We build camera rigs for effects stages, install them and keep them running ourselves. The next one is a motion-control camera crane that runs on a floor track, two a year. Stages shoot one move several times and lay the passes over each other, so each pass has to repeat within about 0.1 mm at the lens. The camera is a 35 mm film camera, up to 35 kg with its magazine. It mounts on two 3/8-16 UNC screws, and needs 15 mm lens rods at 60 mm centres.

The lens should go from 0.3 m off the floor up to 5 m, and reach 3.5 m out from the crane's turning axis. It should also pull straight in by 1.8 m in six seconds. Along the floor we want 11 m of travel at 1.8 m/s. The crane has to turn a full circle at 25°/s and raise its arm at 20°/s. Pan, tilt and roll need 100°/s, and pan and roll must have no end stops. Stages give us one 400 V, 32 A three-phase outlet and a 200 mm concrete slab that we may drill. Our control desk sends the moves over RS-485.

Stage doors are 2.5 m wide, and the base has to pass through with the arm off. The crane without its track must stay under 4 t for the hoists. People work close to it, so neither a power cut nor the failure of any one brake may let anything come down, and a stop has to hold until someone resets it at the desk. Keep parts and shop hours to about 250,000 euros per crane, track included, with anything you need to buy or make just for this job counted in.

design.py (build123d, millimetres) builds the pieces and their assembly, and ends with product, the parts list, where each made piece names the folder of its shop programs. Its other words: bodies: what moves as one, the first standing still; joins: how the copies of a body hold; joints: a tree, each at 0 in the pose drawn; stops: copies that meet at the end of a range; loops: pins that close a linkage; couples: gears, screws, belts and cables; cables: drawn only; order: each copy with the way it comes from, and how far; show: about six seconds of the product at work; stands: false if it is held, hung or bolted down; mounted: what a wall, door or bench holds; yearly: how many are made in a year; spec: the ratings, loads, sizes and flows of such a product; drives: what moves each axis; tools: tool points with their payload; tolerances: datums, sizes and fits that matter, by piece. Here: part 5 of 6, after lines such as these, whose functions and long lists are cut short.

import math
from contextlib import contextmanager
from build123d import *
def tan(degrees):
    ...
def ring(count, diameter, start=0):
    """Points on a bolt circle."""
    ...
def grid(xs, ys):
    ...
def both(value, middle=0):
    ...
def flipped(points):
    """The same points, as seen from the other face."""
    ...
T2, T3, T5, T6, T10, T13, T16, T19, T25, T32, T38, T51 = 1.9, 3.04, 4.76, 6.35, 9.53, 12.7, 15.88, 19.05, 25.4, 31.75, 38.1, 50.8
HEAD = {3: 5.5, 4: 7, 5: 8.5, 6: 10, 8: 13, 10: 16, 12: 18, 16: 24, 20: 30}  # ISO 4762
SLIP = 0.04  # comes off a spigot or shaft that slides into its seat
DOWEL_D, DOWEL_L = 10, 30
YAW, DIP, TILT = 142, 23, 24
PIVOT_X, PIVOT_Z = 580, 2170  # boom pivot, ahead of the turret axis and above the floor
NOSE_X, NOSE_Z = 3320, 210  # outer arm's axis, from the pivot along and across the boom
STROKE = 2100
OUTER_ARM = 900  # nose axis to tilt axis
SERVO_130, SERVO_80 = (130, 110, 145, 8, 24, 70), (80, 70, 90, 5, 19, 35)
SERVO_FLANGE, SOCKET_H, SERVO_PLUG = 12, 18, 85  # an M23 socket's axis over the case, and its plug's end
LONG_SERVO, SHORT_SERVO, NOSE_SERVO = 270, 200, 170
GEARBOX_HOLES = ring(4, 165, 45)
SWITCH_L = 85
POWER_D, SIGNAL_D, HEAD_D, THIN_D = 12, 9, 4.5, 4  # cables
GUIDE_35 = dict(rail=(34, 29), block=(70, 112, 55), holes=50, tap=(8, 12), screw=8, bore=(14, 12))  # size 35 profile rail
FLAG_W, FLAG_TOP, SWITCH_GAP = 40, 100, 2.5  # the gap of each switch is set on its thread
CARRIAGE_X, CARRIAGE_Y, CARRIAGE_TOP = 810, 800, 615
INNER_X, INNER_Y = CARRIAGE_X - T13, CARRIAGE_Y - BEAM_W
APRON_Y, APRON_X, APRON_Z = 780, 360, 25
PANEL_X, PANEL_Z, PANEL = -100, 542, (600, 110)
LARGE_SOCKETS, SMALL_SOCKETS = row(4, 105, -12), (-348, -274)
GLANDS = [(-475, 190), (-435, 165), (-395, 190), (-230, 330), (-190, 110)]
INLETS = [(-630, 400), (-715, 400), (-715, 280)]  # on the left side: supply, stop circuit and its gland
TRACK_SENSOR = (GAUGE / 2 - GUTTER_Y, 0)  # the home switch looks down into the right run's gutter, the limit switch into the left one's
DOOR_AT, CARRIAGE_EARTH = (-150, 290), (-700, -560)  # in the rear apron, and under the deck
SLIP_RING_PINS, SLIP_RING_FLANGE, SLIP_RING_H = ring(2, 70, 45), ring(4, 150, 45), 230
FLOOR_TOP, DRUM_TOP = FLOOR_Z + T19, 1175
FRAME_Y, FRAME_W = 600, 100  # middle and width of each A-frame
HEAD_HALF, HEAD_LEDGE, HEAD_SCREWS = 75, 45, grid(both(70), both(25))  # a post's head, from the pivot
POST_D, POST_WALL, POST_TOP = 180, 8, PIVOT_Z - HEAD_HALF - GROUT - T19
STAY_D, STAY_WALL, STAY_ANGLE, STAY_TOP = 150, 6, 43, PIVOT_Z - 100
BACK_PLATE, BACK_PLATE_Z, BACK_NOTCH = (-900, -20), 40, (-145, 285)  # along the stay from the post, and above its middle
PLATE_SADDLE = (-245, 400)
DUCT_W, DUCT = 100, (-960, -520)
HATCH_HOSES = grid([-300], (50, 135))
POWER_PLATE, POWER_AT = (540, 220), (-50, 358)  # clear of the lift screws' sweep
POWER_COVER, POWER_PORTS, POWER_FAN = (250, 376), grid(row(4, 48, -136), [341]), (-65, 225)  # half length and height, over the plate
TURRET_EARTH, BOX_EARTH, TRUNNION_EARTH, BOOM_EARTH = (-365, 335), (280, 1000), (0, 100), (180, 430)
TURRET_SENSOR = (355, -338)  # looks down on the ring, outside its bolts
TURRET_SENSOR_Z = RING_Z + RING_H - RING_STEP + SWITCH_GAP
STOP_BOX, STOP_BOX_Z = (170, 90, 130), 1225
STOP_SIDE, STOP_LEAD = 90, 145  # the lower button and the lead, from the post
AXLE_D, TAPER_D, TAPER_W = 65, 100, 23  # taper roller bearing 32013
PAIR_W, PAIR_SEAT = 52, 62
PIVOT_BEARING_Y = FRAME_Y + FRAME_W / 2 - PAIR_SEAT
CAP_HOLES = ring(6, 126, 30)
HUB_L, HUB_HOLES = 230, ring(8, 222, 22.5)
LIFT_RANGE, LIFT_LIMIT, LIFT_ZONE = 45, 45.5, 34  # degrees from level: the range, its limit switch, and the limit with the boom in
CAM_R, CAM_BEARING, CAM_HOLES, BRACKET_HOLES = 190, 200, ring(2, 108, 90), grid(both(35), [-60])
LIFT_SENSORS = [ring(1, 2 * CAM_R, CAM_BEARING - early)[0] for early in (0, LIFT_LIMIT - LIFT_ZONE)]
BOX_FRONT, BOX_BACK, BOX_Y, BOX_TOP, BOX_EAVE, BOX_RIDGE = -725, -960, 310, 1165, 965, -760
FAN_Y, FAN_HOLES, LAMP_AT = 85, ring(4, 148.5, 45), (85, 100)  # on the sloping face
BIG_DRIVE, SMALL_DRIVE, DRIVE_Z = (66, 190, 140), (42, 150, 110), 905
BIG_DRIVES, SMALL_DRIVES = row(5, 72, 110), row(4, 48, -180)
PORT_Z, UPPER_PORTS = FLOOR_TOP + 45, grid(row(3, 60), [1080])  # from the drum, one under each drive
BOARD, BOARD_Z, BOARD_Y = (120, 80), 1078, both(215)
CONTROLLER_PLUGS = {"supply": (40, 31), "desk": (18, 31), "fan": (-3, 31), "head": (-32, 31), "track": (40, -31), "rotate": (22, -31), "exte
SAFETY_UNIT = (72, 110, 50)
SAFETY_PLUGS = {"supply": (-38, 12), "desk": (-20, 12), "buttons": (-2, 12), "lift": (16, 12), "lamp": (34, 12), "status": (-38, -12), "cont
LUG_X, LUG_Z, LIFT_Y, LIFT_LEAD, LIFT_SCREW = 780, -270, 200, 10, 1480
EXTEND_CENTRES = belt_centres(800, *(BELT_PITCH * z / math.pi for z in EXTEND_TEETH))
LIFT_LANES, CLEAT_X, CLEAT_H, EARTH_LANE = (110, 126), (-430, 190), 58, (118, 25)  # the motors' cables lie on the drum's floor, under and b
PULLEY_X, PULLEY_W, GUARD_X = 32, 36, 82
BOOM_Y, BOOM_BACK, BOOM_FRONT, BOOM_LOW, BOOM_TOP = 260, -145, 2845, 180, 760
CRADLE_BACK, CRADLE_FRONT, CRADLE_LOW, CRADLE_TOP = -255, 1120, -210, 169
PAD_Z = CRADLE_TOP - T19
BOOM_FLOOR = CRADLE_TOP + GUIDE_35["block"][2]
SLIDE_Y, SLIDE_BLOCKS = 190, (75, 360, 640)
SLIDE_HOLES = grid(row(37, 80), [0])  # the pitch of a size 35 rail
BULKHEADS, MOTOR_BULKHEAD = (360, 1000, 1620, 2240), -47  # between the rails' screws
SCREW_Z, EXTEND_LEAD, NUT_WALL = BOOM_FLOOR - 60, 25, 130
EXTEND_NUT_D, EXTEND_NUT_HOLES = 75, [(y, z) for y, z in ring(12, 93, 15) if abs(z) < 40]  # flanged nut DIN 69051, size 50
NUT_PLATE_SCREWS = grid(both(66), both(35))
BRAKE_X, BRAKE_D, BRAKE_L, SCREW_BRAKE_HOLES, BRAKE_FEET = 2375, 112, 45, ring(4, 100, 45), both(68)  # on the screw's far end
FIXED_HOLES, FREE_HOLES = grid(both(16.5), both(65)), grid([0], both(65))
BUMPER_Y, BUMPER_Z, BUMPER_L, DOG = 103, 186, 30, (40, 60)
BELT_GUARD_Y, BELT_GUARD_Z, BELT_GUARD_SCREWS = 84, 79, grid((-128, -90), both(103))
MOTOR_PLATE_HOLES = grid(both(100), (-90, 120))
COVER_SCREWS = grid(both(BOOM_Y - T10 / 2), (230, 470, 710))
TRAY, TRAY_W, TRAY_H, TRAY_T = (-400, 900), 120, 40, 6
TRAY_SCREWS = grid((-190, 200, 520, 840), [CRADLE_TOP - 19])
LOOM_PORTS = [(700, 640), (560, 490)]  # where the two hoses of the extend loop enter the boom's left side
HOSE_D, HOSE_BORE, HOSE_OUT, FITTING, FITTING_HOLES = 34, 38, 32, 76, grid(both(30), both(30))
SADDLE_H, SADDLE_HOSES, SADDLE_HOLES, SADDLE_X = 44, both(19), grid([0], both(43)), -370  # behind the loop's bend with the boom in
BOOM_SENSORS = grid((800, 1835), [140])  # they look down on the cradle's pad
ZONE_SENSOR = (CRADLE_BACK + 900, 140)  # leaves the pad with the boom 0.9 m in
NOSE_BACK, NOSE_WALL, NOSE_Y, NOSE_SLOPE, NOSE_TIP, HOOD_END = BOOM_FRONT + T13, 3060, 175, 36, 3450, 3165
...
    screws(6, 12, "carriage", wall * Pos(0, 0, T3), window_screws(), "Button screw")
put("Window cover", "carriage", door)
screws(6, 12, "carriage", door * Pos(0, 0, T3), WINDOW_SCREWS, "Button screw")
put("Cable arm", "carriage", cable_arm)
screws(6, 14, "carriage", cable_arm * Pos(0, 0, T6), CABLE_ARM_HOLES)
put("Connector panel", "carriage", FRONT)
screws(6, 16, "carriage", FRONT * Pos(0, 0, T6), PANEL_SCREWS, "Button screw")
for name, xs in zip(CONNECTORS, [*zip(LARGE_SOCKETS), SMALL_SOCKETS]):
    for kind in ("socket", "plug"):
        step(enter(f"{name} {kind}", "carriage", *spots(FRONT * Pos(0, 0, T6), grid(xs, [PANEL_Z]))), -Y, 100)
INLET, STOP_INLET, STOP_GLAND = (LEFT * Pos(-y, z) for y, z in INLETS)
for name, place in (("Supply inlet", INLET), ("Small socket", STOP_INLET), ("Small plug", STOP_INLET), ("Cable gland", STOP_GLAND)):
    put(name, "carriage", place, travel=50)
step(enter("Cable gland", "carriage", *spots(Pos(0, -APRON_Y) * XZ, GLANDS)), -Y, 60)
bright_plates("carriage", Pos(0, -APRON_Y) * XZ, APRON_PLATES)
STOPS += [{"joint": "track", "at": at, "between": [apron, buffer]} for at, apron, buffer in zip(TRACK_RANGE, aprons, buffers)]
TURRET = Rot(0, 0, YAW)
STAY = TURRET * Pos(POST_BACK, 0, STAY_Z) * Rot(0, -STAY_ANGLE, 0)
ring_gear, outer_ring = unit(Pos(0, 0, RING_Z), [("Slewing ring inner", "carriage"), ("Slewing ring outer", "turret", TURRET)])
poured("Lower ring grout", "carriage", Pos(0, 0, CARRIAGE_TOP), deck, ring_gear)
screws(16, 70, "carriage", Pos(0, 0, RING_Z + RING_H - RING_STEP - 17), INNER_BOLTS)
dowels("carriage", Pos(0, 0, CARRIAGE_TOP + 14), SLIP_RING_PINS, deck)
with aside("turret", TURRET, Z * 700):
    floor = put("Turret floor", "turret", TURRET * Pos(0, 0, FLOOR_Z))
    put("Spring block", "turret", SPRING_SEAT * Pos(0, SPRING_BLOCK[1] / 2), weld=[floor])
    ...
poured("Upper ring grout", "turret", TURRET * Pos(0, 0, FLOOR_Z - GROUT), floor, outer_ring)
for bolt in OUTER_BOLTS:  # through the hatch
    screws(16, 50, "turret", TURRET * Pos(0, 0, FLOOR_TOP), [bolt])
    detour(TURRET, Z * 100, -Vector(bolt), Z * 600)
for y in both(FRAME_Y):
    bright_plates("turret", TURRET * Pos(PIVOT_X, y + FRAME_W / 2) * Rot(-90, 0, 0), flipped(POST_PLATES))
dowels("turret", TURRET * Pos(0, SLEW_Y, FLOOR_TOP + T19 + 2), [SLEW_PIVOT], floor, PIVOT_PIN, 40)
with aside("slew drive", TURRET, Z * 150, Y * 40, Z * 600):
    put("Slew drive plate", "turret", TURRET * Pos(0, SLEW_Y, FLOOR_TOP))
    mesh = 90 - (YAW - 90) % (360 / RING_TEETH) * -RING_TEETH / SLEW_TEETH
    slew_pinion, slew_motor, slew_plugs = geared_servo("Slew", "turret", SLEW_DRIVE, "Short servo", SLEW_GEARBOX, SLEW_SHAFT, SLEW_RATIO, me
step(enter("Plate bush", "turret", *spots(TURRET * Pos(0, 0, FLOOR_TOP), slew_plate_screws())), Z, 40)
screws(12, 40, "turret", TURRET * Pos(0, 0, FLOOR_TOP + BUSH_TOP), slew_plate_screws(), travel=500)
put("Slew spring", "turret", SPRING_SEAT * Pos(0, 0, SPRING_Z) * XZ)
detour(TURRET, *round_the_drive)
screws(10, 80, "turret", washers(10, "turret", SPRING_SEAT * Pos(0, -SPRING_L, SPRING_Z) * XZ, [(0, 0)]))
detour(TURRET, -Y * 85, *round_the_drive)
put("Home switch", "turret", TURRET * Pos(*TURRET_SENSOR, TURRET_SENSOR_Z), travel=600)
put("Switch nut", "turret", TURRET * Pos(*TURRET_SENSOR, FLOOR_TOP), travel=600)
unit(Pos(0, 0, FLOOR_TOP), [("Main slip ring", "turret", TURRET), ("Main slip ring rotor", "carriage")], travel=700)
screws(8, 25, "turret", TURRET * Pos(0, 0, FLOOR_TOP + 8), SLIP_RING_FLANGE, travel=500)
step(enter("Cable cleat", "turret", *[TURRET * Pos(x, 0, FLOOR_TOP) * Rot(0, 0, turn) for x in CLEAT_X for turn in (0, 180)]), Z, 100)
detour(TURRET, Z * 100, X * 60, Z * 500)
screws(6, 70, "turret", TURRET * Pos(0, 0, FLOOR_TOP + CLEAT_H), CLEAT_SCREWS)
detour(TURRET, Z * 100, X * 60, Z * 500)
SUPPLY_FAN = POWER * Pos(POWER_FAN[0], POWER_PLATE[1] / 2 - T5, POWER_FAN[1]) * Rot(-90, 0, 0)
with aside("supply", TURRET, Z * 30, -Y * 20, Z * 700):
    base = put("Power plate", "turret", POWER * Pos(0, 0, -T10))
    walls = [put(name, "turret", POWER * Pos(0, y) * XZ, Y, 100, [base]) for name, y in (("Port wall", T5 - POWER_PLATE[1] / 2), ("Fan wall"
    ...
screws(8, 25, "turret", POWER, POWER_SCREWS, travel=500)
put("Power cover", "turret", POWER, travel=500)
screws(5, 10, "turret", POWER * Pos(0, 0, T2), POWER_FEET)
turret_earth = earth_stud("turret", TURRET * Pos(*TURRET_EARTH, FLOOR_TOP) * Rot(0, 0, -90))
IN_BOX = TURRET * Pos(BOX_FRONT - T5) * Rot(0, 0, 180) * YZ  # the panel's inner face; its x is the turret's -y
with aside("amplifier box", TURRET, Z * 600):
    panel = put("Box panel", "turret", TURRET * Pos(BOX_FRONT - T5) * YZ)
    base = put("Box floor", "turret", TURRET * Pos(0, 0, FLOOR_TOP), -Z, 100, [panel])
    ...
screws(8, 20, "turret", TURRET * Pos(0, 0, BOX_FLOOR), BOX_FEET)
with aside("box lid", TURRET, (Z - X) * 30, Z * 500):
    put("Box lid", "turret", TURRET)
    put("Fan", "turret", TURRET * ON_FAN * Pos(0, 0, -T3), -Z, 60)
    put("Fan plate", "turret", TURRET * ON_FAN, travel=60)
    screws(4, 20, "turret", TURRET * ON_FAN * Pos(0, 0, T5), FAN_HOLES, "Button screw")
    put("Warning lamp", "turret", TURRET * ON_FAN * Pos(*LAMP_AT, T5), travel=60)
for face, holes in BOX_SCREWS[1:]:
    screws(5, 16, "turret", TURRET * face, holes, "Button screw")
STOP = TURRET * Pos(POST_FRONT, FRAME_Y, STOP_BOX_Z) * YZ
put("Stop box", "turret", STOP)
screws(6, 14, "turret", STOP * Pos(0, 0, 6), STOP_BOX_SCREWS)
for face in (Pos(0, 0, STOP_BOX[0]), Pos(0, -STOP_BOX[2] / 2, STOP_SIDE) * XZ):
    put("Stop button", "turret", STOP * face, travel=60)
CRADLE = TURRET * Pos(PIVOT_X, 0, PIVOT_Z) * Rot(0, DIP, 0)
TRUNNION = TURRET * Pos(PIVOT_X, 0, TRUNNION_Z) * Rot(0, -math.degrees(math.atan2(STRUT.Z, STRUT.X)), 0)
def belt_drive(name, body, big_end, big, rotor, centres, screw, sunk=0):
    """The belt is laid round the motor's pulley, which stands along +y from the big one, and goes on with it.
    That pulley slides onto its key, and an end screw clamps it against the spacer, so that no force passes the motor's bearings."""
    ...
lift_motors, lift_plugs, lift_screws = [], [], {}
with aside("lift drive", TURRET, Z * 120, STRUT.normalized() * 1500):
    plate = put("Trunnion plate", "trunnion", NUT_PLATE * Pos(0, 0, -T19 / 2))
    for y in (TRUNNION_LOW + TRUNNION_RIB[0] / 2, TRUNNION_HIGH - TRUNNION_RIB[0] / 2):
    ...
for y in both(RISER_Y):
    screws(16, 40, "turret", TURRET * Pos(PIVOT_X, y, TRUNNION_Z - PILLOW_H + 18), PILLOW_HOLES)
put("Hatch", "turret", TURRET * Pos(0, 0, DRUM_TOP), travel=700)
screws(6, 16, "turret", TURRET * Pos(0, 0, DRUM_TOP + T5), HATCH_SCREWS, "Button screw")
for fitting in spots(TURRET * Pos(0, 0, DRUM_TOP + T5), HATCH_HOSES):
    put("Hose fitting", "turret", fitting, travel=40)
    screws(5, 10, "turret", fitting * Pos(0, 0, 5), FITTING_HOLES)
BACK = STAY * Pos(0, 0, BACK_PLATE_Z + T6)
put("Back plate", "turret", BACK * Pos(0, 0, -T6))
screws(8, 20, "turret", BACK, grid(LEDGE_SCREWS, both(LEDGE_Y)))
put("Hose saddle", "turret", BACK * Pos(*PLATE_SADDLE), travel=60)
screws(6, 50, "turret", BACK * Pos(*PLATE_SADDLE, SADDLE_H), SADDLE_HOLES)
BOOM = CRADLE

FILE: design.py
NOSE = BOOM * Pos(NOSE_X, 0, NOSE_Z)
SCREW = BOOM * Pos(0, 0, SCREW_Z) * YZ
EXTEND_MOTOR = BOOM * Pos(MOTOR_BULKHEAD, 0, MOTOR_Z) * Rot(0, 0, 180) * YZ
SLOPE = BOOM * Pos(NOSE_BACK, 0, BOOM_TOP) * Rot(0, NOSE_SLOPE, 0)
ELBOWS = [BOOM * Pos(x, BOOM_Y, z) * Rot(-90, 0, 0) for x, z in LOOM_PORTS]
TRAY_SADDLE = CRADLE * Pos(SADDLE_X, BOOM_Y + TRAY_W / 2, CRADLE_TOP)
CAM = CRADLE * XZ * Pos(0, 0, BOOM_Y + HUB_L)
with aside("arm", CRADLE, Z * 500):
    floor = put("Cradle floor", "cradle", CRADLE * Pos(0, 0, CRADLE_LOW))
    walls = [put(name, "cradle", CRADLE * Pos(x) * YZ, Y, 400, [floor])
             for name, x in (("Cradle wall", CRADLE_BACK), ("Nut wall", NUT_WALL), ("Cradle wall", LUG_X - T19 / 2), ("Cradle front", CRADLE_FRONT - 70))]
    for side in (1, -1):
        wall = put("Cradle side", "cradle", CRADLE * Pos(0, side * (BOOM_Y - T19 / 2) + T19 / 2) * XZ, -Z * side, 100, [floor, *walls])
        put("Cradle pad", "cradle", CRADLE * Pos(0, side * SLIDE_Y, PAD_Z + T19 / 2) * Rot(90 - 90 * side, 0, 0) * Pos(0, 0, -T19 / 2), Z * side, 100, [wall, *walls[:3]])
        for y in both((FORK_W - T19) / 2, side * LIFT_Y):
            put("Lift lug", "cradle", CRADLE * Pos(LUG_X, y + T19 / 2, LUG_Z) * XZ, -Y, 100, [floor])
    for side in (1, -1):
        outward = CRADLE * Rot(-90 * side, 0, 0)
        put("Cradle hub", "cradle", outward * Pos(0, 0, BOOM_Y), travel=60)
        screws(12, 40, "cradle", outward * Pos(0, 0, BOOM_Y + 22), HUB_HOLES)
    put("Lift cam", "cradle", CAM, travel=60)
    screws(6, 16, "cradle", CAM * Pos(0, 0, T5), CAM_HOLES)
    put("Loop tray", "cradle", CRADLE * Pos(0, BOOM_Y, CRADLE_TOP) * Rot(0, 180, 0), Y, 100)
    screws(6, 20, "cradle", CRADLE * Pos(0, BOOM_Y + TRAY_T) * Rot(-90, 0, 0), [(x, -z) for x, z in TRAY_SCREWS], "Button screw")
    bumpers = [put("Bumper", "cradle", CRADLE * Pos(NUT_WALL + T19 / 2, -way * BUMPER_Y, BUMPER_Z) * Rot(0, 90 * way, 0) * Pos(0, 0, T19 / 2), travel=40) for way in (1, -1)]
    put("Hose saddle", "cradle", TRAY_SADDLE, travel=60)
    screws(6, 50, "cradle", TRAY_SADDLE * Pos(0, 0, SADDLE_H), SADDLE_HOLES)
    with aside("boom", BOOM, Z * 400):
        floor = put("Boom floor", "boom", BOOM * Pos(0, 0, BOOM_FLOOR))
        walls = [put("Motor bulkhead", "boom", BOOM * Pos(MOTOR_BULKHEAD) * YZ, Y, 100, [floor]), *[put("Bulkhead", "boom", BOOM * Pos(x) * YZ, Y, 100, [floor]) for x in BULKHEADS]]
        dogs = [put("Stop dog", "boom", BOOM * Pos(x, y, BOOM_FLOOR), -Z, 100, [floor])
                for x, y in ((NUT_WALL + T19 + BUMPER_L + STROKE + DOG[0] / 2, -BUMPER_Y), (NUT_WALL - BUMPER_L - DOG[0] / 2, BUMPER_Y))]
        sides = [put(name, "boom", BOOM * Pos(0, side * (BOOM_Y - T10 / 2) + T10 / 2) * XZ, -Z * side, 100, [floor, *walls]) for name, side in (("Left boom side", 1), ("Right boom side", -1))]
        roof = put("Boom roof", "boom", BOOM * Pos(0, 0, ROOM[1]), weld=sides)
        front = put("Front bulkhead", "boom", BOOM * Pos(BOOM_FRONT) * YZ, weld=[*sides, roof])
        chin = put("Nose floor", "boom", BOOM * Pos(0, 0, BOOM_LOW), X, 100, [front])
        nose_wall = put("Nose wall", "boom", BOOM * Pos(WALL_X) * YZ, weld=[chin])
        flanks = [put("Nose side", "boom", BOOM * Pos(NOSE_BACK, side * BOOM_Y) * Rot(0, 0, -side * NOSE_TAPER) * Pos(0, T10 * (side < 0)) * XZ, -Z * side, 100, [front, nose_wall, chin]) for side in (1, -1)]
        put("Nose roof", "boom", SLOPE * Pos(0, 0, -T10), Z + X * -tan(NOSE_SLOPE), 200, flanks)
        for y in both(SLIDE_Y):
            rail = BOOM * Pos(BOOM_MIDDLE, y, BOOM_FLOOR) * FLIP
            riders = enter("Extend block", "cradle", *[rail * Pos(x - BOOM_MIDDLE) for x in SLIDE_BLOCKS])
            step(enter("Extend rail", "boom", rail) + riders, along(rail, Z), 100)
            covered = [hole for hole in SLIDE_HOLES if min(abs(BOOM_MIDDLE + hole[0] - x) for x in SLIDE_BLOCKS) < (GUIDE_35["block"][1] + HEAD[8]) / 2]
            for holes in ([hole for hole in SLIDE_HOLES if hole not in covered], covered):
                screws(8, 35, "boom", rail * Pos(0, 0, GUIDE_35["rail"][1] - GUIDE_35["bore"][1]), holes)
            BENCHES[-1][-1]["aside"] = dict.fromkeys(riders, along(rail, X * 150))  # the blocks are run off the last screws
        with aside("extend screw", BOOM, -Z * 200):
            screw, nut = unit(SCREW, [("Extend screw", "extend screw"), ("Extend nut", "cradle", Pos(0, 0, NUT_WALL + 2 * T19))])
            put("Nut plate", "cradle", SCREW * Pos(0, 0, NUT_WALL + T19), -Z, 320)
            screws(10, 30, "cradle", SCREW * Pos(0, 0, NUT_WALL + 2 * T19 + 16), EXTEND_NUT_HOLES)
            for name, x, way in (("Fixed support", FIXED_X, -X), ("Free support", FREE_X, X)):
                _, seat = unit(BOOM * Pos(x, 0, SCREW_Z), [(name, "boom"), (f"{name} ring", "extend screw", YZ)], way, 150)
                JOINS.append([seat, screw, "press"])  # a light fit, kept by the support's own lock nut or circlip
            put("Brake bracket", "boom", SCREW * Pos(0, 0, BRAKE_X), travel=80)
            unit(SCREW * Pos(0, 0, BRAKE_X + T25), [("Screw brake", "boom"), ("Screw brake disc", "extend screw")], travel=60)
            screws(6, 70, "boom", SCREW * Pos(0, 0, BRAKE_X + T25 + BRAKE_L), SCREW_BRAKE_HOLES)
        screws(8, 90, "boom", BOOM * Pos(BRAKE_X + T25 / 2, 0, SCREW_Z - 12) * FLIP, grid([0], BRAKE_FEET))
        for x, holes in ((FIXED_X, FIXED_HOLES), (FREE_X, FREE_HOLES)):
            screws(12, 90, "boom", BOOM * Pos(x, 0, SCREW_Z - 12) * FLIP, holes)
        with aside("extend motor", EXTEND_MOTOR, Z * 300):
            put("Motor plate", "boom", EXTEND_MOTOR)
            extend_motor = unit(EXTEND_MOTOR, [("Short servo", "boom"), ("Short servo rotor", "extend rotor")], -Z, 100)
            screws(8, 25, "boom", EXTEND_MOTOR * Pos(0, 0, -SERVO_FLANGE) * FLIP, servo_holes(SERVO_130))
            extend_plugs = plug_servo("boom", EXTEND_MOTOR, SERVO_130, SHORT_SERVO)
        screws(8, 25, "boom", EXTEND_MOTOR * Pos(0, 0, T13), MOTOR_PLATE_HOLES)
        pulley = BOOM * Pos(EXTEND_PULLEY_X, 0, SCREW_Z) * Rot(0, 0, 180) * YZ
        big = put("Extend screw pulley", "extend screw", pulley * Rot(0, 0, 180), travel=60)
        put("Pin washer", "extend screw", pulley * Pos(0, 0, PULLEY_W), travel=30)
        screws(8, 20, "extend screw", pulley * Pos(0, 0, PULLEY_W + 5))
        belt_drive("Extend", "boom", pulley, ("extend screw", big), "extend rotor", EXTEND_CENTRES, 30)
        for name, places in (("Home switch", BOOM_SENSORS), ("Limit switch", [ZONE_SENSOR])):
            step(enter(name, "boom", *spots(BOOM * Pos(0, 0, CRADLE_TOP + SWITCH_GAP), places)), along(BOOM, -Z), 100)
            step(enter("Switch nut", "boom", *spots(BOOM * Pos(0, 0, BOOM_FLOOR) * FLIP, flipped(places))), along(BOOM, -Z), 100)
        boom_earth = earth_stud("boom", BOOM * Pos(MOTOR_BULKHEAD, *BOOM_EARTH) * Rot(0, -90, 0), 14)
        put("Belt guard", "boom", BOOM, -Z, 200)
        screws(5, 12, "boom", BOOM * Pos(0, 0, BOOM_FLOOR - T2) * FLIP, BELT_GUARD_SCREWS)
        for elbow in ELBOWS:
            put("Hose elbow", "boom", elbow, travel=40)
            screws(5, 14, "boom", elbow * Pos(0, 0, 5), FITTING_HOLES)
        tail = BOOM * Pos(BOOM_BACK) * Rot(0, 0, 180) * YZ
        put("Tail cover", "boom", tail, travel=60)
        screws(5, 16, "boom", tail * Pos(0, 0, T3), COVER_SCREWS, "Button screw")
    for y in both(SLIDE_Y):
        screws(8, 30, "cradle", CRADLE * Pos(0, y, PAD_Z) * FLIP, slide_screws(), travel=380)
    screws(10, 35, "cradle", SCREW * Pos(0, 0, NUT_WALL + 2 * T19), NUT_PLATE_SCREWS, travel=CRADLE_FRONT)
joint("extend", "cradle", "boom", BOOM * Pos(0, 0, BOOM_FLOOR), X, (-STROKE, 0), "slide")
joint("extend screw", "boom", "extend screw", SCREW)
joint("extend rotor", "boom", "extend rotor", EXTEND_MOTOR, -Z)
couple("extend screw", "extend", [screw, nut], ratio=360 / EXTEND_LEAD, unit=True)
STOPS += [{"joint": "extend", "at": at, "between": [dog, bumper]} for at, dog, bumper in zip((-STROKE, 0), dogs, bumpers)]

# ---- Pivot: the arm hangs in a sling while the heads and their bearings go onto the axle
put("Pivot axle", "cradle", CRADLE * XZ, travel=1400)
for side in (1, -1):
    outward = CRADLE * Rot(-90 * side, 0, 0)
    put("Pivot spacer", "cradle", outward * Pos(0, 0, BOOM_Y + HUB_L), travel=200)
    housing = TURRET * Pos(PIVOT_X, side * (FRAME_Y - FRAME_W / 2), PIVOT_Z) * Rot(0, 0, 90 + 90 * side) * XZ
    with aside(f"{'left' if side > 0 else 'right'} post head", housing, Z * 200):
        head = put("Post head", "turret", housing)
        if side < 0:
            put("Switch bracket", "turret", housing * Pos(0, 0, -T6), -Z, 40)
            screws(6, 16, "turret", housing * Pos(0, 0, -T6) * FLIP, flipped(BRACKET_HOLES))
            sensor_gap = FRAME_Y - FRAME_W / 2 - BOOM_Y - HUB_L - T5 - SWITCH_GAP
            lift_switches = spots(housing * Pos(0, 0, -sensor_gap), LIFT_SENSORS)
            for tip in lift_switches:
                switch("Limit switch", "turret", tip, sensor_gap)
    unit(outward * Pos(0, 0, PIVOT_BEARING_Y), [("Pivot cup", "turret"), ("Pivot cone", "cradle")], travel=100)
    put("Axle washer", "cradle", outward * Pos(0, 0, PIVOT_BEARING_Y + PAIR_W), travel=60)
    screws(16, 40, "cradle", outward * Pos(0, 0, PIVOT_BEARING_Y + PAIR_W + 10))
    poured("Post grout", "turret", TURRET * Pos(PIVOT_X, side * FRAME_Y, POST_TOP + T19), caps[side], head)
    screws(16, 140, "turret", TURRET * Pos(PIVOT_X, side * FRAME_Y, PIVOT_Z + HEAD_LEDGE), HEAD_SCREWS)
    cap = TURRET * Pos(PIVOT_X, side * (FRAME_Y + FRAME_W / 2), PIVOT_Z) * Rot(-90 * side, 0, 0)
    put("Pivot cap", "turret", cap, travel=60)
    screws(6, 25, "turret", cap * Pos(0, 0, 10), CAP_HOLES)
    pin = CRADLE * Pos(LUG_X, side * (LIFT_Y + FORK_W / 2), LUG_Z) * Rot(-90 * side, 0, 0)
    put("Lift pin", "cradle", pin, travel=80)
    put("Pin washer", "cradle", pin * Pos(0, 0, LIFT_PIN[0][1]) * FLIP, travel=30)
    screws(8, 20, "cradle", pin * Pos(0, 0, LIFT_PIN[0][1] - 5) * FLIP)
joint("lift", "turret", "cradle", TURRET * Pos(PIVOT_X, 0, PIVOT_Z), -Y, both(LIFT_RANGE, DIP))
joint("trunnion", "turret", "trunnion", TRUNNION, -Y)
joint("lift stroke", "trunnion", "lift screws", TRUNNION, X, (-345, 780), "slide")
LOOPS.append({"between": ["lift screws", "cradle"], "at": point(CRADLE, LUG_X, LIFT_Y, LUG_Z), "axis": along(CRADLE, Y)})

# ---- Nose drive and outer arm
ARM = NOSE * Rot(0, -DIP, 0)  # z is up along the outer arm
SHAFT = ARM * XZ * Rot(0, 0, 90)
RIGHT_CHEEK, LEFT_CHEEK = (NOSE * Rot(0, 0, turn) * Pos(0, -CHEEK_IN) * XZ for turn in (0, 180))
CHEEK_PLATE = BOOM * Pos(NOSE_WALL) * Rot(0, 0, 180) * YZ
ANGLE_DRIVE = RIGHT_CHEEK * Pos(*NOSE_PINION)
wheel_ahead = (NOSE_BEARING - 90 - DIP) % (360 / WHEEL_TEETH)
mesh = Rot(0, 0, NOSE_BEARING + 180 + 180 / NOSE_TEETH + wheel_ahead * WHEEL_TEETH / NOSE_TEETH)

with aside("nose fork", BOOM, X * 300):
    cheek = put("Right cheek", "boom", RIGHT_CHEEK)
    put("Eccentric ring", "boom", RIGHT_CHEEK * Pos(*NOSE_SEAT) * Rot(0, 0, NOSE_BEARING + 90) * FLIP, travel=30)
    with aside("nose drive", ANGLE_DRIVE, -Z * 100):
        _, carrier, sun = unit(ANGLE_DRIVE, [("Nose gearbox", "boom"), ("Nose gearbox output", "nose pinion", mesh), ("Nose gearbox input", "nose rotor", ANGLE_BOX_MOTOR)])
        flange = ANGLE_DRIVE * ANGLE_BOX_MOTOR * Rot(0, 0, -90)
        nose_motor = unit(flange, [("Nose servo", "boom"), ("Nose servo rotor", "nose rotor", Rot(0, 0, 90))], -Z, 60)
        JOINS.append([nose_motor[1], sun, "press"])  # keyed, and gripped by a clamp collar inside the gearbox
        screws(5, 25, "boom", flange * Pos(0, 0, -SERVO_FLANGE) * FLIP, servo_holes(SERVO_80))
        nose_plugs = plug_servo("boom", flange, SERVO_80, NOSE_SERVO)
    screws(10, 30, "boom", washers(10, "boom", ANGLE_DRIVE * Pos(0, 0, T25 - 13), GEARBOX_HOLES), GEARBOX_HOLES)
    plate = put("Cheek plate", "boom", CHEEK_PLATE)
    with aside("left cheek", LEFT_CHEEK, Z * 100):
        put("Left cheek", "boom", LEFT_CHEEK)
        stop = put("Arm stop", "boom", LEFT_CHEEK * ARM_STOP, -Z, 60)
        dowels("boom", LEFT_CHEEK * ARM_STOP * Pos(0, 0, DOWEL_L / 2), ARM_STOP_DOWELS, stop)
        screws(12, 40, "boom", LEFT_CHEEK * ARM_STOP * Pos(0, 0, T25 - 13), ARM_STOP_SCREWS)
        for face in ARM_PADS:
            put("Arm pad", "boom", LEFT_CHEEK * ARM_STOP * face, travel=30)
    dowels("boom", CHEEK_PLATE * Pos(0, 0, DOWEL_L / 2), grid(both(CHEEK_Y), CHEEK_DOWELS), plate)
    screws(10, 40, "boom", CHEEK_PLATE * Pos(0, 0, T25 - 11), grid(both(CHEEK_Y), CHEEK_SCREWS))
poured("Nose grout", "boom", CHEEK_PLATE * Pos(0, 0, T25), nose_wall, plate)
for way in (1, -1):  # from above and from below the gearbox
    screws(12, 45, "boom", CHEEK_PLATE * Rot(0, 180, 0), [(y, z) for y, z in WALL_SCREWS if (z - NOSE_Z) * way > 0])
    detour(BOOM, X * 50, Z * way * 400)
with aside("knuckle", ARM, -Z * 300):
    put("Knuckle disc", "outer arm", ARM * Pos(0, 0, -DISC_Z - DISC[-2][1]))
    locks = []
    for turn in (FLIP, HERE):
        place = SHAFT * turn * Pos(0, 0, -LUG_IN - T38)
        lug = put("Knuckle lug", "outer arm", place, X, 100)
        locks.append(put("Locking assembly", "outer arm", place * Pos(0, 0, T38 - LOCK_W - LOCK_SUNK), travel=40, clamp=[lug]))
    screws(12, 45, "outer arm", ARM * Pos(0, 0, -DISC_Z - DISC[-2][1]) * FLIP, LUG_SCREWS)
    put("Pan barrel", "outer arm", ARM, -Z, 100)
    screws(8, 35, "outer arm", ARM * Pos(0, 0, -DISC_Z), BARREL_SCREWS)
    put("Dowel 25x80", "outer arm", place * Pos(-ARM_DOG_R, 0, -44), -Z, 95, press=[lug])  # the dog, which meets the pads
shaft = put("Nose shaft", "outer arm", SHAFT, travel=450, clamp=locks)
for side, cap in ((1, "Nose retainer"), (-1, "Nose cap")):
    outward = ARM * Rot(90 * side, 0, 0)
    put("Lug spacer", "outer arm", outward * Pos(0, 0, LUG_IN + T38), travel=150)
    unit(outward * Pos(0, 0, CHEEK_IN), [("Nose cup", "boom"), ("Nose cone", "outer arm")], travel=100)
    if side < 0:
        put("Shaft ring", "outer arm", outward * Pos(0, 0, CHEEK_IN + TAPER_W), travel=40)
        screws(6, 16, "outer arm", outward * Pos(0, 0, CHEEK_IN + TAPER_W + 6), SHAFT_HOLES)
    seat = NOSE * Rot(90 * side, 0, 0) * Pos(0, 0, NOSE_Y)
    put(cap, "boom", seat, travel=80)
    screws(6, 25, "boom", seat * Pos(0, 0, 8), CAP_HOLES)
put("Wheel spacer", "outer arm", SHAFT * Pos(0, 0, CHEEK_IN + TAPER_W), travel=80)
pinion = put("Nose pinion", "nose pinion", ANGLE_DRIVE * mesh, travel=80)
put("End washer", "nose pinion", ANGLE_DRIVE * Pos(0, 0, NOSE_SHAFT), travel=30)
screws(12, 30, "nose pinion", ANGLE_DRIVE * Pos(0, 0, NOSE_SHAFT + 6))
wheel = put("Nose wheel", "outer arm", SHAFT * Pos(0, 0, WHEEL_FACE - GEAR_FACE), travel=60)
put("Locking assembly", "outer arm", SHAFT * Pos(0, 0, WHEEL_FACE - LOCK_W), travel=40, clamp=[wheel, shaft])
put("Shaft grommet", "outer arm", SHAFT * Pos(0, 0, SHAFT_ENDS[1]), travel=12, press=[shaft])
put("Large grommet", "boom", RIGHT_CHEEK * Pos(*NOSE_PORT, T25), travel=12, press=[cheek])
put("Wheel guard", "boom", RIGHT_CHEEK * Pos(0, 0, T25), travel=100)
screws(6, 70, "boom", RIGHT_CHEEK * Pos(0, 0, T25 + GUARD_DEPTH), GUARD_SCREWS)
put("Nose hood", "boom", SLOPE, travel=40)
screws(5, 16, "boom", SLOPE * Pos(0, 0, T3), nose_hood_holes(), "Button screw")
joint("outer arm", "boom", "outer arm", NOSE, -Y, [end - DIP for end in ARM_RANGE])
joint("nose pinion", "boom", "nose pinion", ANGLE_DRIVE)
joint("nose rotor", "boom", "nose rotor", ANGLE_DRIVE * ANGLE_BOX_MOTOR)
couple("nose pinion", "outer arm", [pinion, wheel], ratio=-WHEEL_TEETH / NOSE_TEETH)
couple("nose rotor", "nose pinion", [sun, carrier], ratio=NOSE_RATIO, unit=True)


# ---- Head
JOINT_PORTS = {"Joint power": MOTOR_PORT, "Joint signal": ENCODER_PORT}


def head_joint(name, fixed, moving, at, limits, axis, slip_ring, angle=0, home=0):
    """Builds one joint on the bench and screws it into its link; gives its stator and rotor."""
    rotor, out, back = f"{name} rotor", at * Rot(0, 0, angle), lambda z: at * Pos(0, 0, z) * FLIP
    with aside(f"{name} joint", at, Z * 250):
        put("Gear housing", fixed, at)
        unit(at, [("Output bearing outer", fixed), ("Output bearing inner", moving, Rot(0, 0, angle))], travel=40)
        screws(5, 20, fixed, at * Pos(0, 0, -5.4), OUTER_RING_HOLES)
        hub = put("Output hub", moving, out, travel=40)
        screws(5, 20, moving, out * Pos(0, 0, JOINT_FACE - 5.5), INNER_RING_HOLES)
        tube = put("Cable tube", moving, at, travel=200, glue=[hub])
        flexspline = put("Flexspline", moving, out, -Z, 160)
        screws(8, 16, moving, out * Pos(0, 0, -23) * FLIP, FLEX_HOLES)
        put("V-ring", moving, at * Pos(0, 0, ROTOR_SHAFT[-1][1]), -Z, 140, press=[tube])
        put("Circular spline", fixed, at, -Z, 140)
        screws(5, 30, fixed, back(-60), SPLINE_HOLES)
        with aside(f"{name} motor", at, -Z * 140):
            housing = put("Motor housing", fixed, at)
            stator = put("Joint stator", fixed, at * Pos(0, 0, -106), -Z, 60, glue=[housing])
            with aside(f"{name} rotor", at, -Z * 100):
                shaft = put("Rotor shaft", rotor, at)
                magnets = put("Joint rotor", rotor, at * Pos(0, 0, -106), -Z, 80, glue=[shaft])
                for z, way in ((-76, Z), (-116, -Z)):
                    _, inner = unit(at * Pos(0, 0, z), [("Rotor bearing outer", fixed), ("Rotor bearing inner", rotor)], way, 50)
                    JOINS.append([inner, shaft, "press"])
            put("End shield", fixed, at, -Z, 60)  # both outer rings slide into H7 seats
            wave = put("Wave generator", rotor, at, travel=30, press=[shaft])
            _, disc = unit(at, [("Joint brake", fixed), ("Joint brake disc", rotor)], -Z, 40)
            JOINS.append([disc, shaft, "press"])
            screws(4, 30, fixed, back(-140), flipped(BRAKE_HOLES))
            put("Encoder ring", rotor, at * Pos(0, 0, ENCODER_Z + 1.6 + MAGNET_GAP), -Z, 20, glue=[shaft])
        screws(4, 16, fixed, back(-75), MOTOR_HOLES)
        step(enter("Board spacer", fixed, *spots(back(-140), flipped(ENCODER_HOLES))), along(at, -Z), 20)
        put("Encoder board", fixed, back(ENCODER_Z + 1.6), travel=30)
        screws(3, 6, fixed, back(ENCODER_Z), flipped(ENCODER_HOLES))
        put("Home vane", moving, out * Rot(0, 0, home) * Pos(0, 0, VANE_Z), -Z, 20, glue=[tube])
        cover = put("Joint cover", fixed, at, -Z, 60)
        screws(5, 70, fixed, back(JOINT_BACK), COVER_HOLES)
        for kind, port in JOINT_PORTS.items():
            put(f"{kind} socket", fixed, back(JOINT_BACK) * Pos(*port), travel=20)
        if slip_ring:
            unit(at, [("Head slip ring", fixed), ("Head slip ring rotor", moving, Rot(0, 0, angle))], -Z, 30)
            screws(3, 8, fixed, back(JOINT_BACK - 3), CAPSULE_HOLES)
        else:
            put("Small grommet", fixed, back(JOINT_BACK), travel=12, press=[cover])
    screws(6, 25, fixed, at * Pos(0, 0, -15), JOINT_HOLES)
    for kind, port in JOINT_PORTS.items():
        put(f"{kind} plug", fixed, back(JOINT_BACK) * Pos(*port))
        detour(at, -Z * 20, X * 4 * port[0])
    if slip_ring:
        put("Slip ring plug", fixed, at * CAPSULE_SOCKET)
        detour(at, -Z * 10, X * 120)
    joint(name, fixed, moving, at, axis, limits)
    joint(rotor, fixed, rotor, at, axis)
    couple(rotor, name, [wave, flexspline], ratio=-JOINT_RATIO, unit=True)
    return [stator, magnets]


PAN = ARM * Pos(0, 0, JOINT_SEAT - BARREL_END) * FLIP
YOKE = ARM * Pos(0, 0, -YOKE_TOP)
LEG = ARM * Pos(0, -LEG_IN, -OUTER_ARM) * XZ
TILT_JOINT = LEG * Rot(0, 180, 0) * Pos(0, 0, -JOINT_SEAT)
HEAD_FRAME = ARM * Pos(0, 0, -OUTER_ARM) * Rot(0, -TILT, 0)  # x is the lens axis
ROLL = HEAD_FRAME * Pos(ROLL_X) * YZ
PLATE = HEAD_FRAME * Pos(ROLL_X + JOINT_FACE + T16)
pan_motor = head_joint("pan", "outer arm", "yoke", PAN, None, -Z, True)
put("Knuckle hood", "outer arm", ARM)
detour(ARM, Z * 220, X * 300)
for face in hood_faces():
    screws(4, 10, "outer arm", ARM * face, hood_holes(), "Button screw")
with aside("yoke", ARM, -Z * 60):
    put("Yoke arm", "yoke", YOKE)
    put("Yoke leg", "yoke", LEG, -Y, 60)
    screws(10, 100, "yoke", YOKE, LEG_SCREWS)
    put("Tilt stop", "yoke", LEG * Rot(0, 0, 90), -Z, 60)
    screws(8, 30, "yoke", LEG * Pos(0, 0, 10), TILT_STOP_SCREWS)
    for face in TILT_PADS:
        put("Tilt pad", "yoke", LEG * Rot(0, 0, 90) * face, travel=30)
screws(6, 25, "yoke", YOKE * Pos(0, 0, -15) * FLIP, OUTPUT_HOLES)
put("Yoke lid", "yoke", YOKE * Pos(0, 0, -YOKE_H - T3), -Z, 40)
screws(4, 10, "yoke", YOKE * Pos(0, 0, -YOKE_H - T3) * FLIP, flipped(LID_SCREWS), "Button screw")
cover = put("Leg cover", "yoke", LEG * Pos(0, 0, LEG_T), travel=40)
put("Large grommet", "yoke", LEG * Pos(*LEG_PORT, LEG_T + T3), travel=12, press=[cover])
screws(4, 10, "yoke", LEG * Pos(0, 0, LEG_T + T3), LEG_COVER_SCREWS, "Button screw")
tilt_motor = head_joint("tilt", "yoke", "tilt bracket", TILT_JOINT, [end - TILT for end in TILT_RANGE], -Z, False, -TILT, TILT_HOME)
tilt_face, roll_face, finger = HEAD_FRAME * Pos(0, -TILT_Y) * Rot(-90, 0, 0), HEAD_FRAME * Pos(ROLL_PLATE_X) * YZ, HEAD_FRAME * Pos(0, -FINGER_Y) * XZ
plate = put("Tilt plate", "tilt bracket", tilt_face, travel=40)
screws(6, 30, "tilt bracket", tilt_face * Pos(0, 0, T19), OUTPUT_HOLES)
with aside("roll plate", HEAD_FRAME, X * 100):
    put("Roll plate", "tilt bracket", roll_face)
    put("Tilt finger", "tilt bracket", finger, travel=20)
    screws(6, 20, "tilt bracket", finger * Pos(0, 0, T10), FINGER_SCREWS, "Button screw")
dowels("tilt bracket", roll_face * Pos(0, 0, 10), ROLL_PLATE_DOWELS, plate, 6, 20)
screws(8, 30, "tilt bracket", roll_face * Pos(0, 0, T19 - 9), ROLL_PLATE_SCREWS)
roll_motor = head_joint("roll", "tilt bracket", "camera", ROLL, None, Z, True)
with aside("camera plate", HEAD_FRAME, X * 60):
    put("Camera bracket", "camera", ROLL * Pos(0, 0, JOINT_FACE))
    put("Camera plate", "camera", PLATE * Pos(0, 0, ROD_Z - T25 / 2), X, 40)
    screws(10, 40, "camera", ROLL * Pos(0, 0, JOINT_FACE) * Rot(0, 180, 0), BASE_SCREWS)
    rods = [put("Lens rod", "camera", PLATE * Pos(BASE_L - ROD_GRIP, y, ROD_Z) * YZ, travel=60) for y in both(ROD_Y)]
    screws(5, 6, "camera", PLATE * Pos(BASE_L - ROD_SCREW, 0, ROD_Z - (ROD_D - SLIP) / 2 - 6) * FLIP, grid([0], both(ROD_Y)), "Set screw")
screws(6, 25, "camera", ROLL * Pos(0, 0, JOINT_FACE + T16), OUTPUT_HOLES)
# The lens motors turn the focus, iris and zoom rings, and each closes its own position loop; motors and lens are each drawn as one piece
LENS_MOTORS = [PLATE * Pos(CAMERA_BODY[1] + x, side * ROD_Y, ROD_Z) * YZ * Rot(0, 0, 90 - side * 25) for x, side in ((23, 1), (55, -1), (87, 1))]
for place, rod in zip(LENS_MOTORS, (rods[1], rods[0], rods[1])):
    put("Lens motor", "camera", place, travel=120, clamp=[rod])
put("Camera", "camera", PLATE, travel=120)
step(enter("Camera screw", "camera", *spots(PLATE * Pos(0, 0, ROD_Z - T25 / 2) * FLIP, CAMERA_SCREWS)), along(PLATE, -Z), 40)


# ============================================================ cables

GREY = "#aeacbb plastic"


def via(body, frame, *points, radius=0):
    """Corners of a cable's way, on one body."""
    return [(body, (frame * Pos(*at)).position, radius) for at in points]


def beside(route, offset):
    """One strand of a loom: the same way, at an offset that follows its bends."""
    ways = [(b[1] - a[1]).normalized() for a, b in zip(route, route[1:])]
    offset, strand = offset - ways[0] * offset.dot(ways[0]), []
    for (body, corner, radius), u, v in zip(route, ways[:1] + ways, ways + ways[-1:]):
        lean = offset.dot(v) / (1 + u.dot(v))
        strand.append((body, corner + offset - u * lean, radius))
        offset -= (u + v) * lean
    return strand


def cable(diameter, route, finish="black rubber"):
    """Rounds each corner to four diameters or more, where its legs are long enough."""
    legs = [b[1] - a[1] for a, b in zip(route, route[1:])]
    wanted = [0, *(max(corner[2], 4 * diameter) * tan(u.get_angle(v) / 2) for corner, u, v in zip(route[1:], legs, legs[1:])), 0]
    shares = [1, *(leg.length / max(a + b, leg.length) for leg, a, b in zip(legs, wanted, wanted[1:])), 1]
    cut = [length * min(a, b) for length, a, b in zip(wanted, shares, shares[1:])]
    through = []
    for k, leg in enumerate(legs):
        way = leg.normalized()
        for body, at in ((route[k][0], route[k][1] + way * cut[k]), (route[k + 1][0], route[k + 1][1] - way * cut[k + 1])):
            if not through or math.dist(at, through[-1][1]) > 1:
                through.append([body, [round(v, 2) for v in at], [round(v, 4) for v in way]])
    CABLES.append({"d": diameter, "finish": finish, "through": through})


def in_carriage(*points, **more):
    return via("carriage", HERE, *points, **more)


def in_turret(*points, **more):
    return via("turret", TURRET, *points, **more)


def in_boom(*points, **more):
    return via("boom", BOOM, *points, **more)


def to_plug(mouth, lead):
    """Into a servo's plug, from straight behind it."""
    return via(*mouth, (0, 0, lead), (0, 0, 0))


# ---- Carriage: each way of the slip ring comes out at the front panel, and is patched from there to its load
PLUG_Y, GLAND_Y = -CARRIAGE_Y - T6 - 62, -APRON_Y
SWITCH_TOP = FLAG_TOP + SWITCH_GAP + SWITCH_L
PATCHES = [  # diameter, socket, plug, window in the rib, place in the deck's hole, loop, gland, way to the load
    (SIGNAL_D, LARGE_SOCKETS[0], LARGE_PLUG, -170, (-15, -6), [(-170, PLUG_Y, 410), (-230, PLUG_Y - 10, 330)], 3,
     in_carriage((-230, -600, 330), (120, -400, 340), (120, -150, 340), (120, 200, 370), (323, 200, 370)) + to_plug(track_plugs[1], 78)),
    (POWER_D, LARGE_SOCKETS[1], LARGE_PLUG, -110, (-6, 15), [(-60, PLUG_Y, 390), (0, -885, 270), (-60, -890, 40), (-200, -890, 45), (-395, -900, 190)], 2,
     in_carriage((-395, -640, 190), (170, -420, 320), (170, -150, 320), (170, 235, 340), (363, 235, 340)) + to_plug(track_plugs[0], 108)),
    (18, LARGE_SOCKETS[2], LARGE_PLUG, 110, (13, 4), [(40, PLUG_Y, 380), (15, -900, 250), (-55, -908, 18), (-215, -908, 22), (-435, -925, 165)], 1,
     in_carriage((-435, -690, 165), (-435, -550, 370), (-640, -550, 370), (-720, *INLETS[0]), (-INNER_X, *INLETS[0]))),
    (POWER_D, LARGE_SOCKETS[3], LARGE_PLUG, 170, (2, -15), [(145, PLUG_Y, 430), (60, -890, 420), (20, -920, 240), (-45, -925, 60), (-200, -925, 65), (-475, -935, 190)], 0,
     in_carriage((-475, -700, 190), (-475, -590, 340), (-660, -590, 340), (-700, *INLETS[2]), (-INNER_X, *INLETS[2]))),
    (6, SMALL_SOCKETS[1], SMALL_PLUG, -230, (-3, 0), [(-274, PLUG_Y, 440), (-240, -850, 260), (-190, -850, 110)], 4,
     in_carriage((-190, -600, 110), (200, -200, 170), (200, 190, 250), (TRACK_SENSOR[0], 190, 250), (*TRACK_SENSOR, 250), (*TRACK_SENSOR, SWITCH_TOP))),
    (6, SMALL_SOCKETS[0], SMALL_PLUG, -290, (-18, 7), None, None, None)]
for d, x, plug, gap, (a, b), loop, gland, load in PATCHES:
    cable(d, in_carriage((a, b, CARRIAGE_TOP), (a, b, 470), (gap, -170, 470), (gap, -420, 470), (x, -620, PANEL_Z), (x, -CARRIAGE_Y, PANEL_Z)))
    if loop:
        x0, z0 = GLANDS[gland]
        outside = in_carriage((x, PLUG_Y, PANEL_Z - 0.9 * plug)) + in_carriage(*loop[:-1], radius=12 * d) + in_carriage(loop[-1], (x0, GLAND_Y, z0))
        cable(d, outside + load, GREY)
        if plug == SMALL_PLUG:  # the limit switch shares the home switch's plug and gland
            cable(THIN_D, beside(outside + load[:1], -X * 5.2) + in_carriage((-300, -200, 170), (-300, 0, 250), (-TRACK_SENSOR[0], 0, 250), (-TRACK_SENSOR[0], 0, SWITCH_TOP)), GREY)
cable(10, via("carriage", STOP_INLET, (0, -0.9 * SMALL_PLUG, 62)) + via("carriage", STOP_INLET, (0, -230, 62), (0, -230, 260), (0, -120, 260), radius=90)
      + via("carriage", STOP_GLAND, (0, 0, 24), (0, 0, -T13)))

# ---- Drum: mains through filter and contactor to the supplies, and on into the amplifier box
RING_TOP, PANEL_IN = FLOOR_TOP + SLIP_RING_H, BOX_FRONT - T5
DRIVE_LOW, DRIVE_TOP = both(BIG_DRIVE[1] / 2, DRIVE_Z)
CONTROLLER, SAFETY = (IN_BOX * Pos(x, BOARD_Z, top) for x, top in zip(BOARD_Y, (SPACER + 1.6, SAFETY_UNIT[2])))


def terminal(name, y, z):
    """Down onto the terminal strip of a supply unit, from the height z."""
    *_, size, (x, _) = POWER_UNITS[name]
    return in_turret(*[(POWER_AT[0] + x, POWER_AT[1] + y, at) for at in (z, FLOOR_TOP + T10 + size[2])])


def jumper(d, start, end, z):
    """From one supply unit to another, each with the place on its terminal strip."""
    cable(d, terminal(*start, z)[::-1] + terminal(*end, z))


def out_of_cover(name, y, port, offset, lane):
    """From a supply unit through a port in the wall, and over the lift screw's sweep to a lane near the drum's middle."""
    x, z = POWER_AT[0] + POWER_PORTS[port][0] + offset[0], FLOOR_TOP + T10 + POWER_PORTS[port][1] + offset[1]
    return terminal(name, y, z)[::-1] + in_turret((x, POWER_AT[1] - 55, z), (x, lane, z))


def from_ring(x, y, z):
    return in_turret((x, y, RING_TOP), (x, y, z))


def upper_port(which, y, z, inside):
    middle, height = UPPER_PORTS[which]
    return in_turret((-620, middle + y, height + z), (PANEL_IN - inside, middle + y, height + z))


def plug(board, at, above=35):
    return via("turret", board, (*at, above), (*at, 0))


def to_controller(name, place):
    return upper_port(2, *ring(6, 15)[place], 47) + plug(CONTROLLER, CONTROLLER_PLUGS[name])


def to_safety(name, place):
    return upper_port(0, *[*ring(6, 15), (0, 0)][place], SAFETY_UNIT[2] + 30) + plug(SAFETY, SAFETY_PLUGS[name], 30)


def drive_end(y, way):
    """The height of a drive's top (1) or underside (-1)."""
    return DRIVE_Z + way * (BIG_DRIVE if y > SMALL_DRIVES[-1] + SMALL_DRIVE[0] / 2 else SMALL_DRIVE)[1] / 2


def from_drive(y, which):
    """From a drive's motor (0), encoder (1) or second encoder (2) socket, through its port into the drum."""
    x, side, z = ((-830, 0, PORT_Z - 5), (-790, 0, PORT_Z + 6.5), (-765, -8, PORT_Z + 1.5))[which]
    return in_turret((x, y + side, drive_end(y, -1)), (x, y + side, z), (-590 + 25 * (which == 1), y + side, z))


def onto_drive(y, x, z=DRIVE_TOP + 40):
    return in_turret((x, y, z), (x, y, drive_end(y, 1)))


cable(18, from_ring(20, 25, 1065) + out_of_cover("Mains filter", 40, 0, (0, 2), 95)[::-1])
jumper(14, ("Mains filter", -55), ("Contactor", 25), 910)
jumper(14, ("Contactor", 0), ("Bus supply", -20), 1045)
jumper(10, ("Bus supply", -55), ("Braking resistor", -55), 1030)
jumper(8, ("Contactor", -30), ("Branch breakers", -30), 890)
jumper(6, ("Mains filter", -20), ("Branch breakers", -15), 930)
jumper(6, ("Branch breakers", 10), ("Logic supply", 10), 890)
jumper(6, ("Logic supply", -30), ("Fuse unit", -30), 890)
cable(3, terminal("Fuse unit", 32, 950)[::-1] + via("turret", SUPPLY_FAN, (85, 0, -20), (60, 0, -20)))
cable(14, out_of_cover("Bus supply", 30, 1, (0, 0), 0) + upper_port(1, 0, 4, 80) + in_turret((PANEL_IN - 80, 18, DRIVE_TOP)))
cable(8, out_of_cover("Branch breakers", 28, 2, (4, 0), -15) + upper_port(1, 0, -8, 35) + in_turret((PANEL_IN - 35, SMALL_DRIVES[-1] + 8, 1030), (PANEL_IN - 35, SMALL_DRIVES[-1] + 8, drive_end(SMALL_DRIVES[-1], 1))))
cable(THIN_D, out_of_cover("Contactor", -15, 2, (-6, 0), -40) + to_safety("contactor", 4))
cable(6, out_of_cover("Fuse unit", 20, 3, (-6, 0), 15) + upper_port(1, 8.5, -3.5, 40) + onto_drive(BIG_DRIVES[1], PANEL_IN - 40)[1:])
cable(6, out_of_cover("Fuse unit", 8, 3, (0, 6), 90) + to_controller("supply", 3))
cable(6, out_of_cover("Fuse unit", -4, 3, (6, 0), -55) + to_safety("supply", 0))
# From drive to drive: the 560 V bus, 230 V, 24 V, and CAN with torque off, each in a cable of its own
for d, x, ys in ((SIGNAL_D, -785, BIG_DRIVES), (8, -785, SMALL_DRIVES), (6, -805, SMALL_DRIVES + BIG_DRIVES), (THIN_D, -822, SMALL_DRIVES + BIG_DRIVES)):
    for k, (a, b) in enumerate(zip(ys, ys[1:])):
        cable(d, onto_drive(a, x + (d + 1) * (k % 2))[::-1] + onto_drive(b, x + (d + 1) * (k % 2)))
cable(6, from_ring(-25, 25, 1090) + to_controller("desk", 1))
cable(6, from_ring(-25, -25, 1070) + to_safety("desk", 2))
cable(THIN_D, from_ring(0, 35, 1060) + to_controller("track", 0))
cable(THIN_D, in_turret((*TURRET_SENSOR, TURRET_SENSOR_Z + SWITCH_L), (*TURRET_SENSOR, 1120), (160, -320, 1135), (-300, 10, 1135)) + to_controller("rotate", 2))
cable(THIN_D, via("turret", STOP, (0, 0, STOP_BOX[0] - 36), (0, 0, STOP_SIDE), (0, 36 - STOP_BOX[2] / 2, STOP_SIDE)))
cable(8, via("turret", STOP, (0, -12, STOP_LEAD)) + via("turret", STOP, (0, -270, STOP_LEAD), (-130, -270, 45), radius=90)
      + in_turret((715, 450, DRUM_TOP + 12), (300, 420, DRUM_TOP + 12), (220, 330, 1140), (-300, -20, 1140)) + to_safety("buttons", 6))
LIFT_LEADS = in_turret((470, -660, 1900), (470, -660, 1420), (400, -660, 1340), (400, -540, 1340), (300, -420, DRUM_TOP + 25), (220, -350, 1148), (-300, -60, 1148))
for k, tip in enumerate(lift_switches):
    cable(THIN_D, via("turret", tip, (0, 0, SWITCH_L), (0, 0, SWITCH_L + 70)) + beside(LIFT_LEADS, Vector(along(TURRET, X * -5 * k))) + to_safety("lift", 1 + 2 * k))
cable(THIN_D, plug(CONTROLLER, CONTROLLER_PLUGS["drives"], 70)[::-1] + onto_drive(BIG_DRIVES[-1] + 15, -812, 1025))
cable(THIN_D, plug(SAFETY, SAFETY_PLUGS["drives"], 50)[::-1] + onto_drive(SMALL_DRIVES[0] - 10, -830, 1020))
cable(THIN_D, plug(CONTROLLER, CONTROLLER_PLUGS["safety"], 60)[::-1] + in_turret((-790, 150, 1055), (-790, 0, 1055), (-825, -100, 1055)) + plug(SAFETY, SAFETY_PLUGS["status"], 45))
cable(3, plug(CONTROLLER, CONTROLLER_PLUGS["fan"], 45)[::-1] + via("turret", TURRET * ON_FAN, (-45, -90, -25), (-45, -60, -25)))
cable(3, plug(SAFETY, SAFETY_PLUGS["lamp"], 40)[::-1] + via("turret", TURRET * ON_FAN, (LAMP_AT[0], 200, -50), (*LAMP_AT, -50), (*LAMP_AT, T5 - 22)))

# ---- Track, slew and lift motors
# The lift screws sweep the drum at 160 to 240 from its middle; cables cross there only on the floor or under the hatch
RIGHT_LIFT, SLEW, TRACK, EXTEND, LEFT_LIFT = BIG_DRIVES
for which, d in enumerate((POWER_D, SIGNAL_D)):
    cable(d, from_drive(TRACK, which) + in_turret((-300, 20 - 30 * which, 1010)) + from_ring(-20 + 35 * which, -8 * which, 1010 + 15 * which)[::-1])
    low = FLOOR_TOP + 8 + 12 * which
    cable(d, from_drive(SLEW, which) + in_turret((-400, 20, low), (-260, -60, low), (-260, -452, low), (-160, -452, 900 - 40 * which)) + to_plug(slew_plugs[which], 111 + 40 * which))
    for y, side, plugs in zip((LEFT_LIFT, RIGHT_LIFT), (1, -1), lift_plugs):
        lane = side * LIFT_LANES[which]
        cable(d, from_drive(y, which) + in_turret((CLEAT_X[0] - 65, lane, PORT_Z))
              + in_turret((330, lane, PORT_Z), (330, lane, 900), (160, lane, 1100), radius=100) + to_plug(plugs[which], 60))

# ---- Two hoses, for power and for signals, lead over the pivot to the extend loop on the boom's left side
SIGNAL_HOSE, POWER_HOSE = HATCH_HOSES

HOSE_WAYS = [in_turret((*POWER_HOSE, 1320)) + via("turret", BACK, (BACK_PLATE[0] - 40, PLATE_SADDLE[1] + SADDLE_HOSES[1], HOSE_D / 2 + 3)),
             in_turret((*SIGNAL_HOSE, 1640)) + via("turret", STAY, *[(x, -FRAME_Y, (STAY_D + DUCT_W) / 2) for x in (DUCT[0] - 250, DUCT[1] + 120)])
             + via("turret", BACK, (DUCT[1] + 120, PLATE_SADDLE[1] + SADDLE_HOSES[0], HOSE_D / 2 + 3))]
for (x, y), way, lane, (port, high), apex in zip((POWER_HOSE, SIGNAL_HOSE), HOSE_WAYS, SADDLE_HOSES[::-1], LOOM_PORTS, (1040, 880)):
    low, out = CRADLE_TOP + HOSE_D / 2 + 3, BOOM_Y + TRAY_W / 2 + lane
    cable(HOSE_D, in_turret((x, y, DRUM_TOP + T5)) + way + via("turret", BACK, (PLATE_SADDLE[0] + 200, PLATE_SADDLE[1] + lane, HOSE_D / 2 + 3))
          + in_turret((-60, PLATE_SADDLE[1] + 40 + lane, PIVOT_Z + 80)) + via("cradle", CRADLE, (SADDLE_X - 200, out, low), (SADDLE_X + 20, out, low))
          + in_boom((apex, out, low), (apex, BOOM_Y + HOSE_OUT, high), radius=(high - low) / 2) + in_boom((port, BOOM_Y + HOSE_OUT, high)))
HOSE_CORES = [ring(7, 21)[::2] + ring(7, 21)[1::2], ring(9, 27)]  # places in the power hose and in the signal hose


def into_hose(which, core):
    x, y = (a + b for a, b in zip((POWER_HOSE, SIGNAL_HOSE)[which], HOSE_CORES[which][core]))
    return in_turret((x, y, 1040), (x, y, DRUM_TOP + T5))


def drive_to_hose(y, socket, which, core):
    """Along the drum's floor into the lane between the lift screws, and up."""
    return from_drive(y, socket) + in_turret((-520, max(-135, min(y, 130)), PORT_Z + 40 + 14 * socket)) + into_hose(which, core)


def out_of_hose(which, core, inward=110):
    x, z = (a + b for a, b in zip(LOOM_PORTS[which], HOSE_CORES[which][core]))
    return in_boom((x, BOOM_Y + HOSE_OUT - 12, z), (x, inward, z))


def to_lug(stud):
    return via(*stud, (60, 0, 3), (20, 0, 3))


# Earth: inlet to carriage; filter to turret; drives to amplifier box; turret to trunnion; turret to boom, in the middle of the power hose
for route in (in_carriage((-INNER_X, INLETS[0][0], INLETS[0][1] + 9), (CARRIAGE_EARTH[0], INLETS[0][0], INLETS[0][1] + 30)) + to_lug(carriage_earth),
              out_of_cover("Mains filter", -5, 0, (0, -10), 145) + in_turret((TURRET_EARTH[0], 145, FLOOR_TOP + 3)) + to_lug(turret_earth),
              in_turret((-760, SMALL_DRIVES[1], DRIVE_Z + SMALL_DRIVE[1] / 2), (-760, SMALL_DRIVES[1], BOX_EARTH[1])) + to_lug(box_earth),
              to_lug(turret_earth)[::-1] + in_turret(*[(x, EARTH_LANE[0], FLOOR_TOP + EARTH_LANE[1]) for x in (TURRET_EARTH[0], 330)], (330, 80, 900), (200, 80, 1100), radius=60)
              + via(*trunnion_earth, (80, 0, 200)) + to_lug(trunnion_earth),
              in_turret((*POWER_HOSE, DRUM_TOP + T5), (*POWER_HOSE, 900), (TURRET_EARTH[0], POWER_HOSE[1], FLOOR_TOP + 3)) + to_lug(turret_earth)[1:],
              in_boom(*[(LOOM_PORTS[0][0], y, LOOM_PORTS[0][1]) for y in (BOOM_Y + HOSE_OUT - 12, 90)], (MOTOR_BULKHEAD - 40, 90, 640), (MOTOR_BULKHEAD - 40, BOOM_EARTH[0], 560)) + to_lug(boom_earth)):
    cable(THIN_D, route, "#7fa82e plastic")
for which, sizes in enumerate(((POWER_D, SIGNAL_D, HEAD_D, HEAD_D, HEAD_D), (SIGNAL_D, SIGNAL_D, THIN_D, THIN_D, THIN_D))):
    for core, (y, d) in enumerate(zip((EXTEND, *SMALL_DRIVES), sizes)):
        cable(d, drive_to_hose(y, which, which, core))
    cable(sizes[0], out_of_hose(which, 0) + to_plug(extend_plugs[which], 260))
    cable(sizes[1], out_of_hose(which, 1, 60) + to_plug(nose_plugs[which], 1990))
cable(HEAD_D, drive_to_hose(EXTEND, 2, 0, 5))
cable(HEAD_D, out_of_hose(0, 5, 100) + in_boom((880, 100, 400), (2400, 100, 400), (2560, 0, 400), (2560, 0, SCREW_Z), (BRAKE_X + T25 + BRAKE_L + 15, 0, SCREW_Z)))
cable(HEAD_D, out_of_cover("Fuse unit", -16, 3, (0, -6), 110) + into_hose(0, 6))
for core, route in ((5, to_controller("head", 4)), (6, to_controller("extend", 5)), (8, to_safety("zone", 5))):
    cable(THIN_D, route[::-1] + into_hose(1, core))
for core, (x, y) in enumerate([*BOOM_SENSORS, ZONE_SENSOR], 6):
    cable(THIN_D, out_of_hose(1, core, y) + in_boom((590, y, 315 + 5 * core), (x, y, 315 + 5 * core), (x, y, CRADLE_TOP + SWITCH_GAP + SWITCH_L)))


# ---- Head: the loom passes the hollow nose shaft, the pan slip ring, the hollow tilt joint and the roll slip ring
def to_joint(body, at, which, lead=30):
    """To a head joint's power (0) or signal (1) plug; the socket's own lead runs on to stator and brake, or to the encoder board."""
    port = (MOTOR_PORT, ENCODER_PORT)[which]
    inside = [(*port, ENCODER_Z)] if which else [(*port, JOINT_BACK + 12), (*LEAD_HOLE, -146), (*LEAD_HOLE, -106)]
    cable((HEAD_D, THIN_D)[which], via(body, at, (*port, JOINT_BACK + 5), *inside))
    return via(body, at, (*port, JOINT_BACK - JOINT_PLUG - lead), (*port, JOINT_BACK - JOINT_PLUG))


PORT_X, PORT_HIGH = NOSE_X + NOSE_PORT[0], NOSE_Z + NOSE_PORT[1]
NOSE_LOOM = (in_boom((880, -60, PORT_HIGH), (PORT_X, -60, PORT_HIGH), (PORT_X, -290, PORT_HIGH), (NOSE_X, -290, NOSE_Z), radius=45)
             + via("outer arm", ARM, (0, 0, 0), (0, 0, -50)))
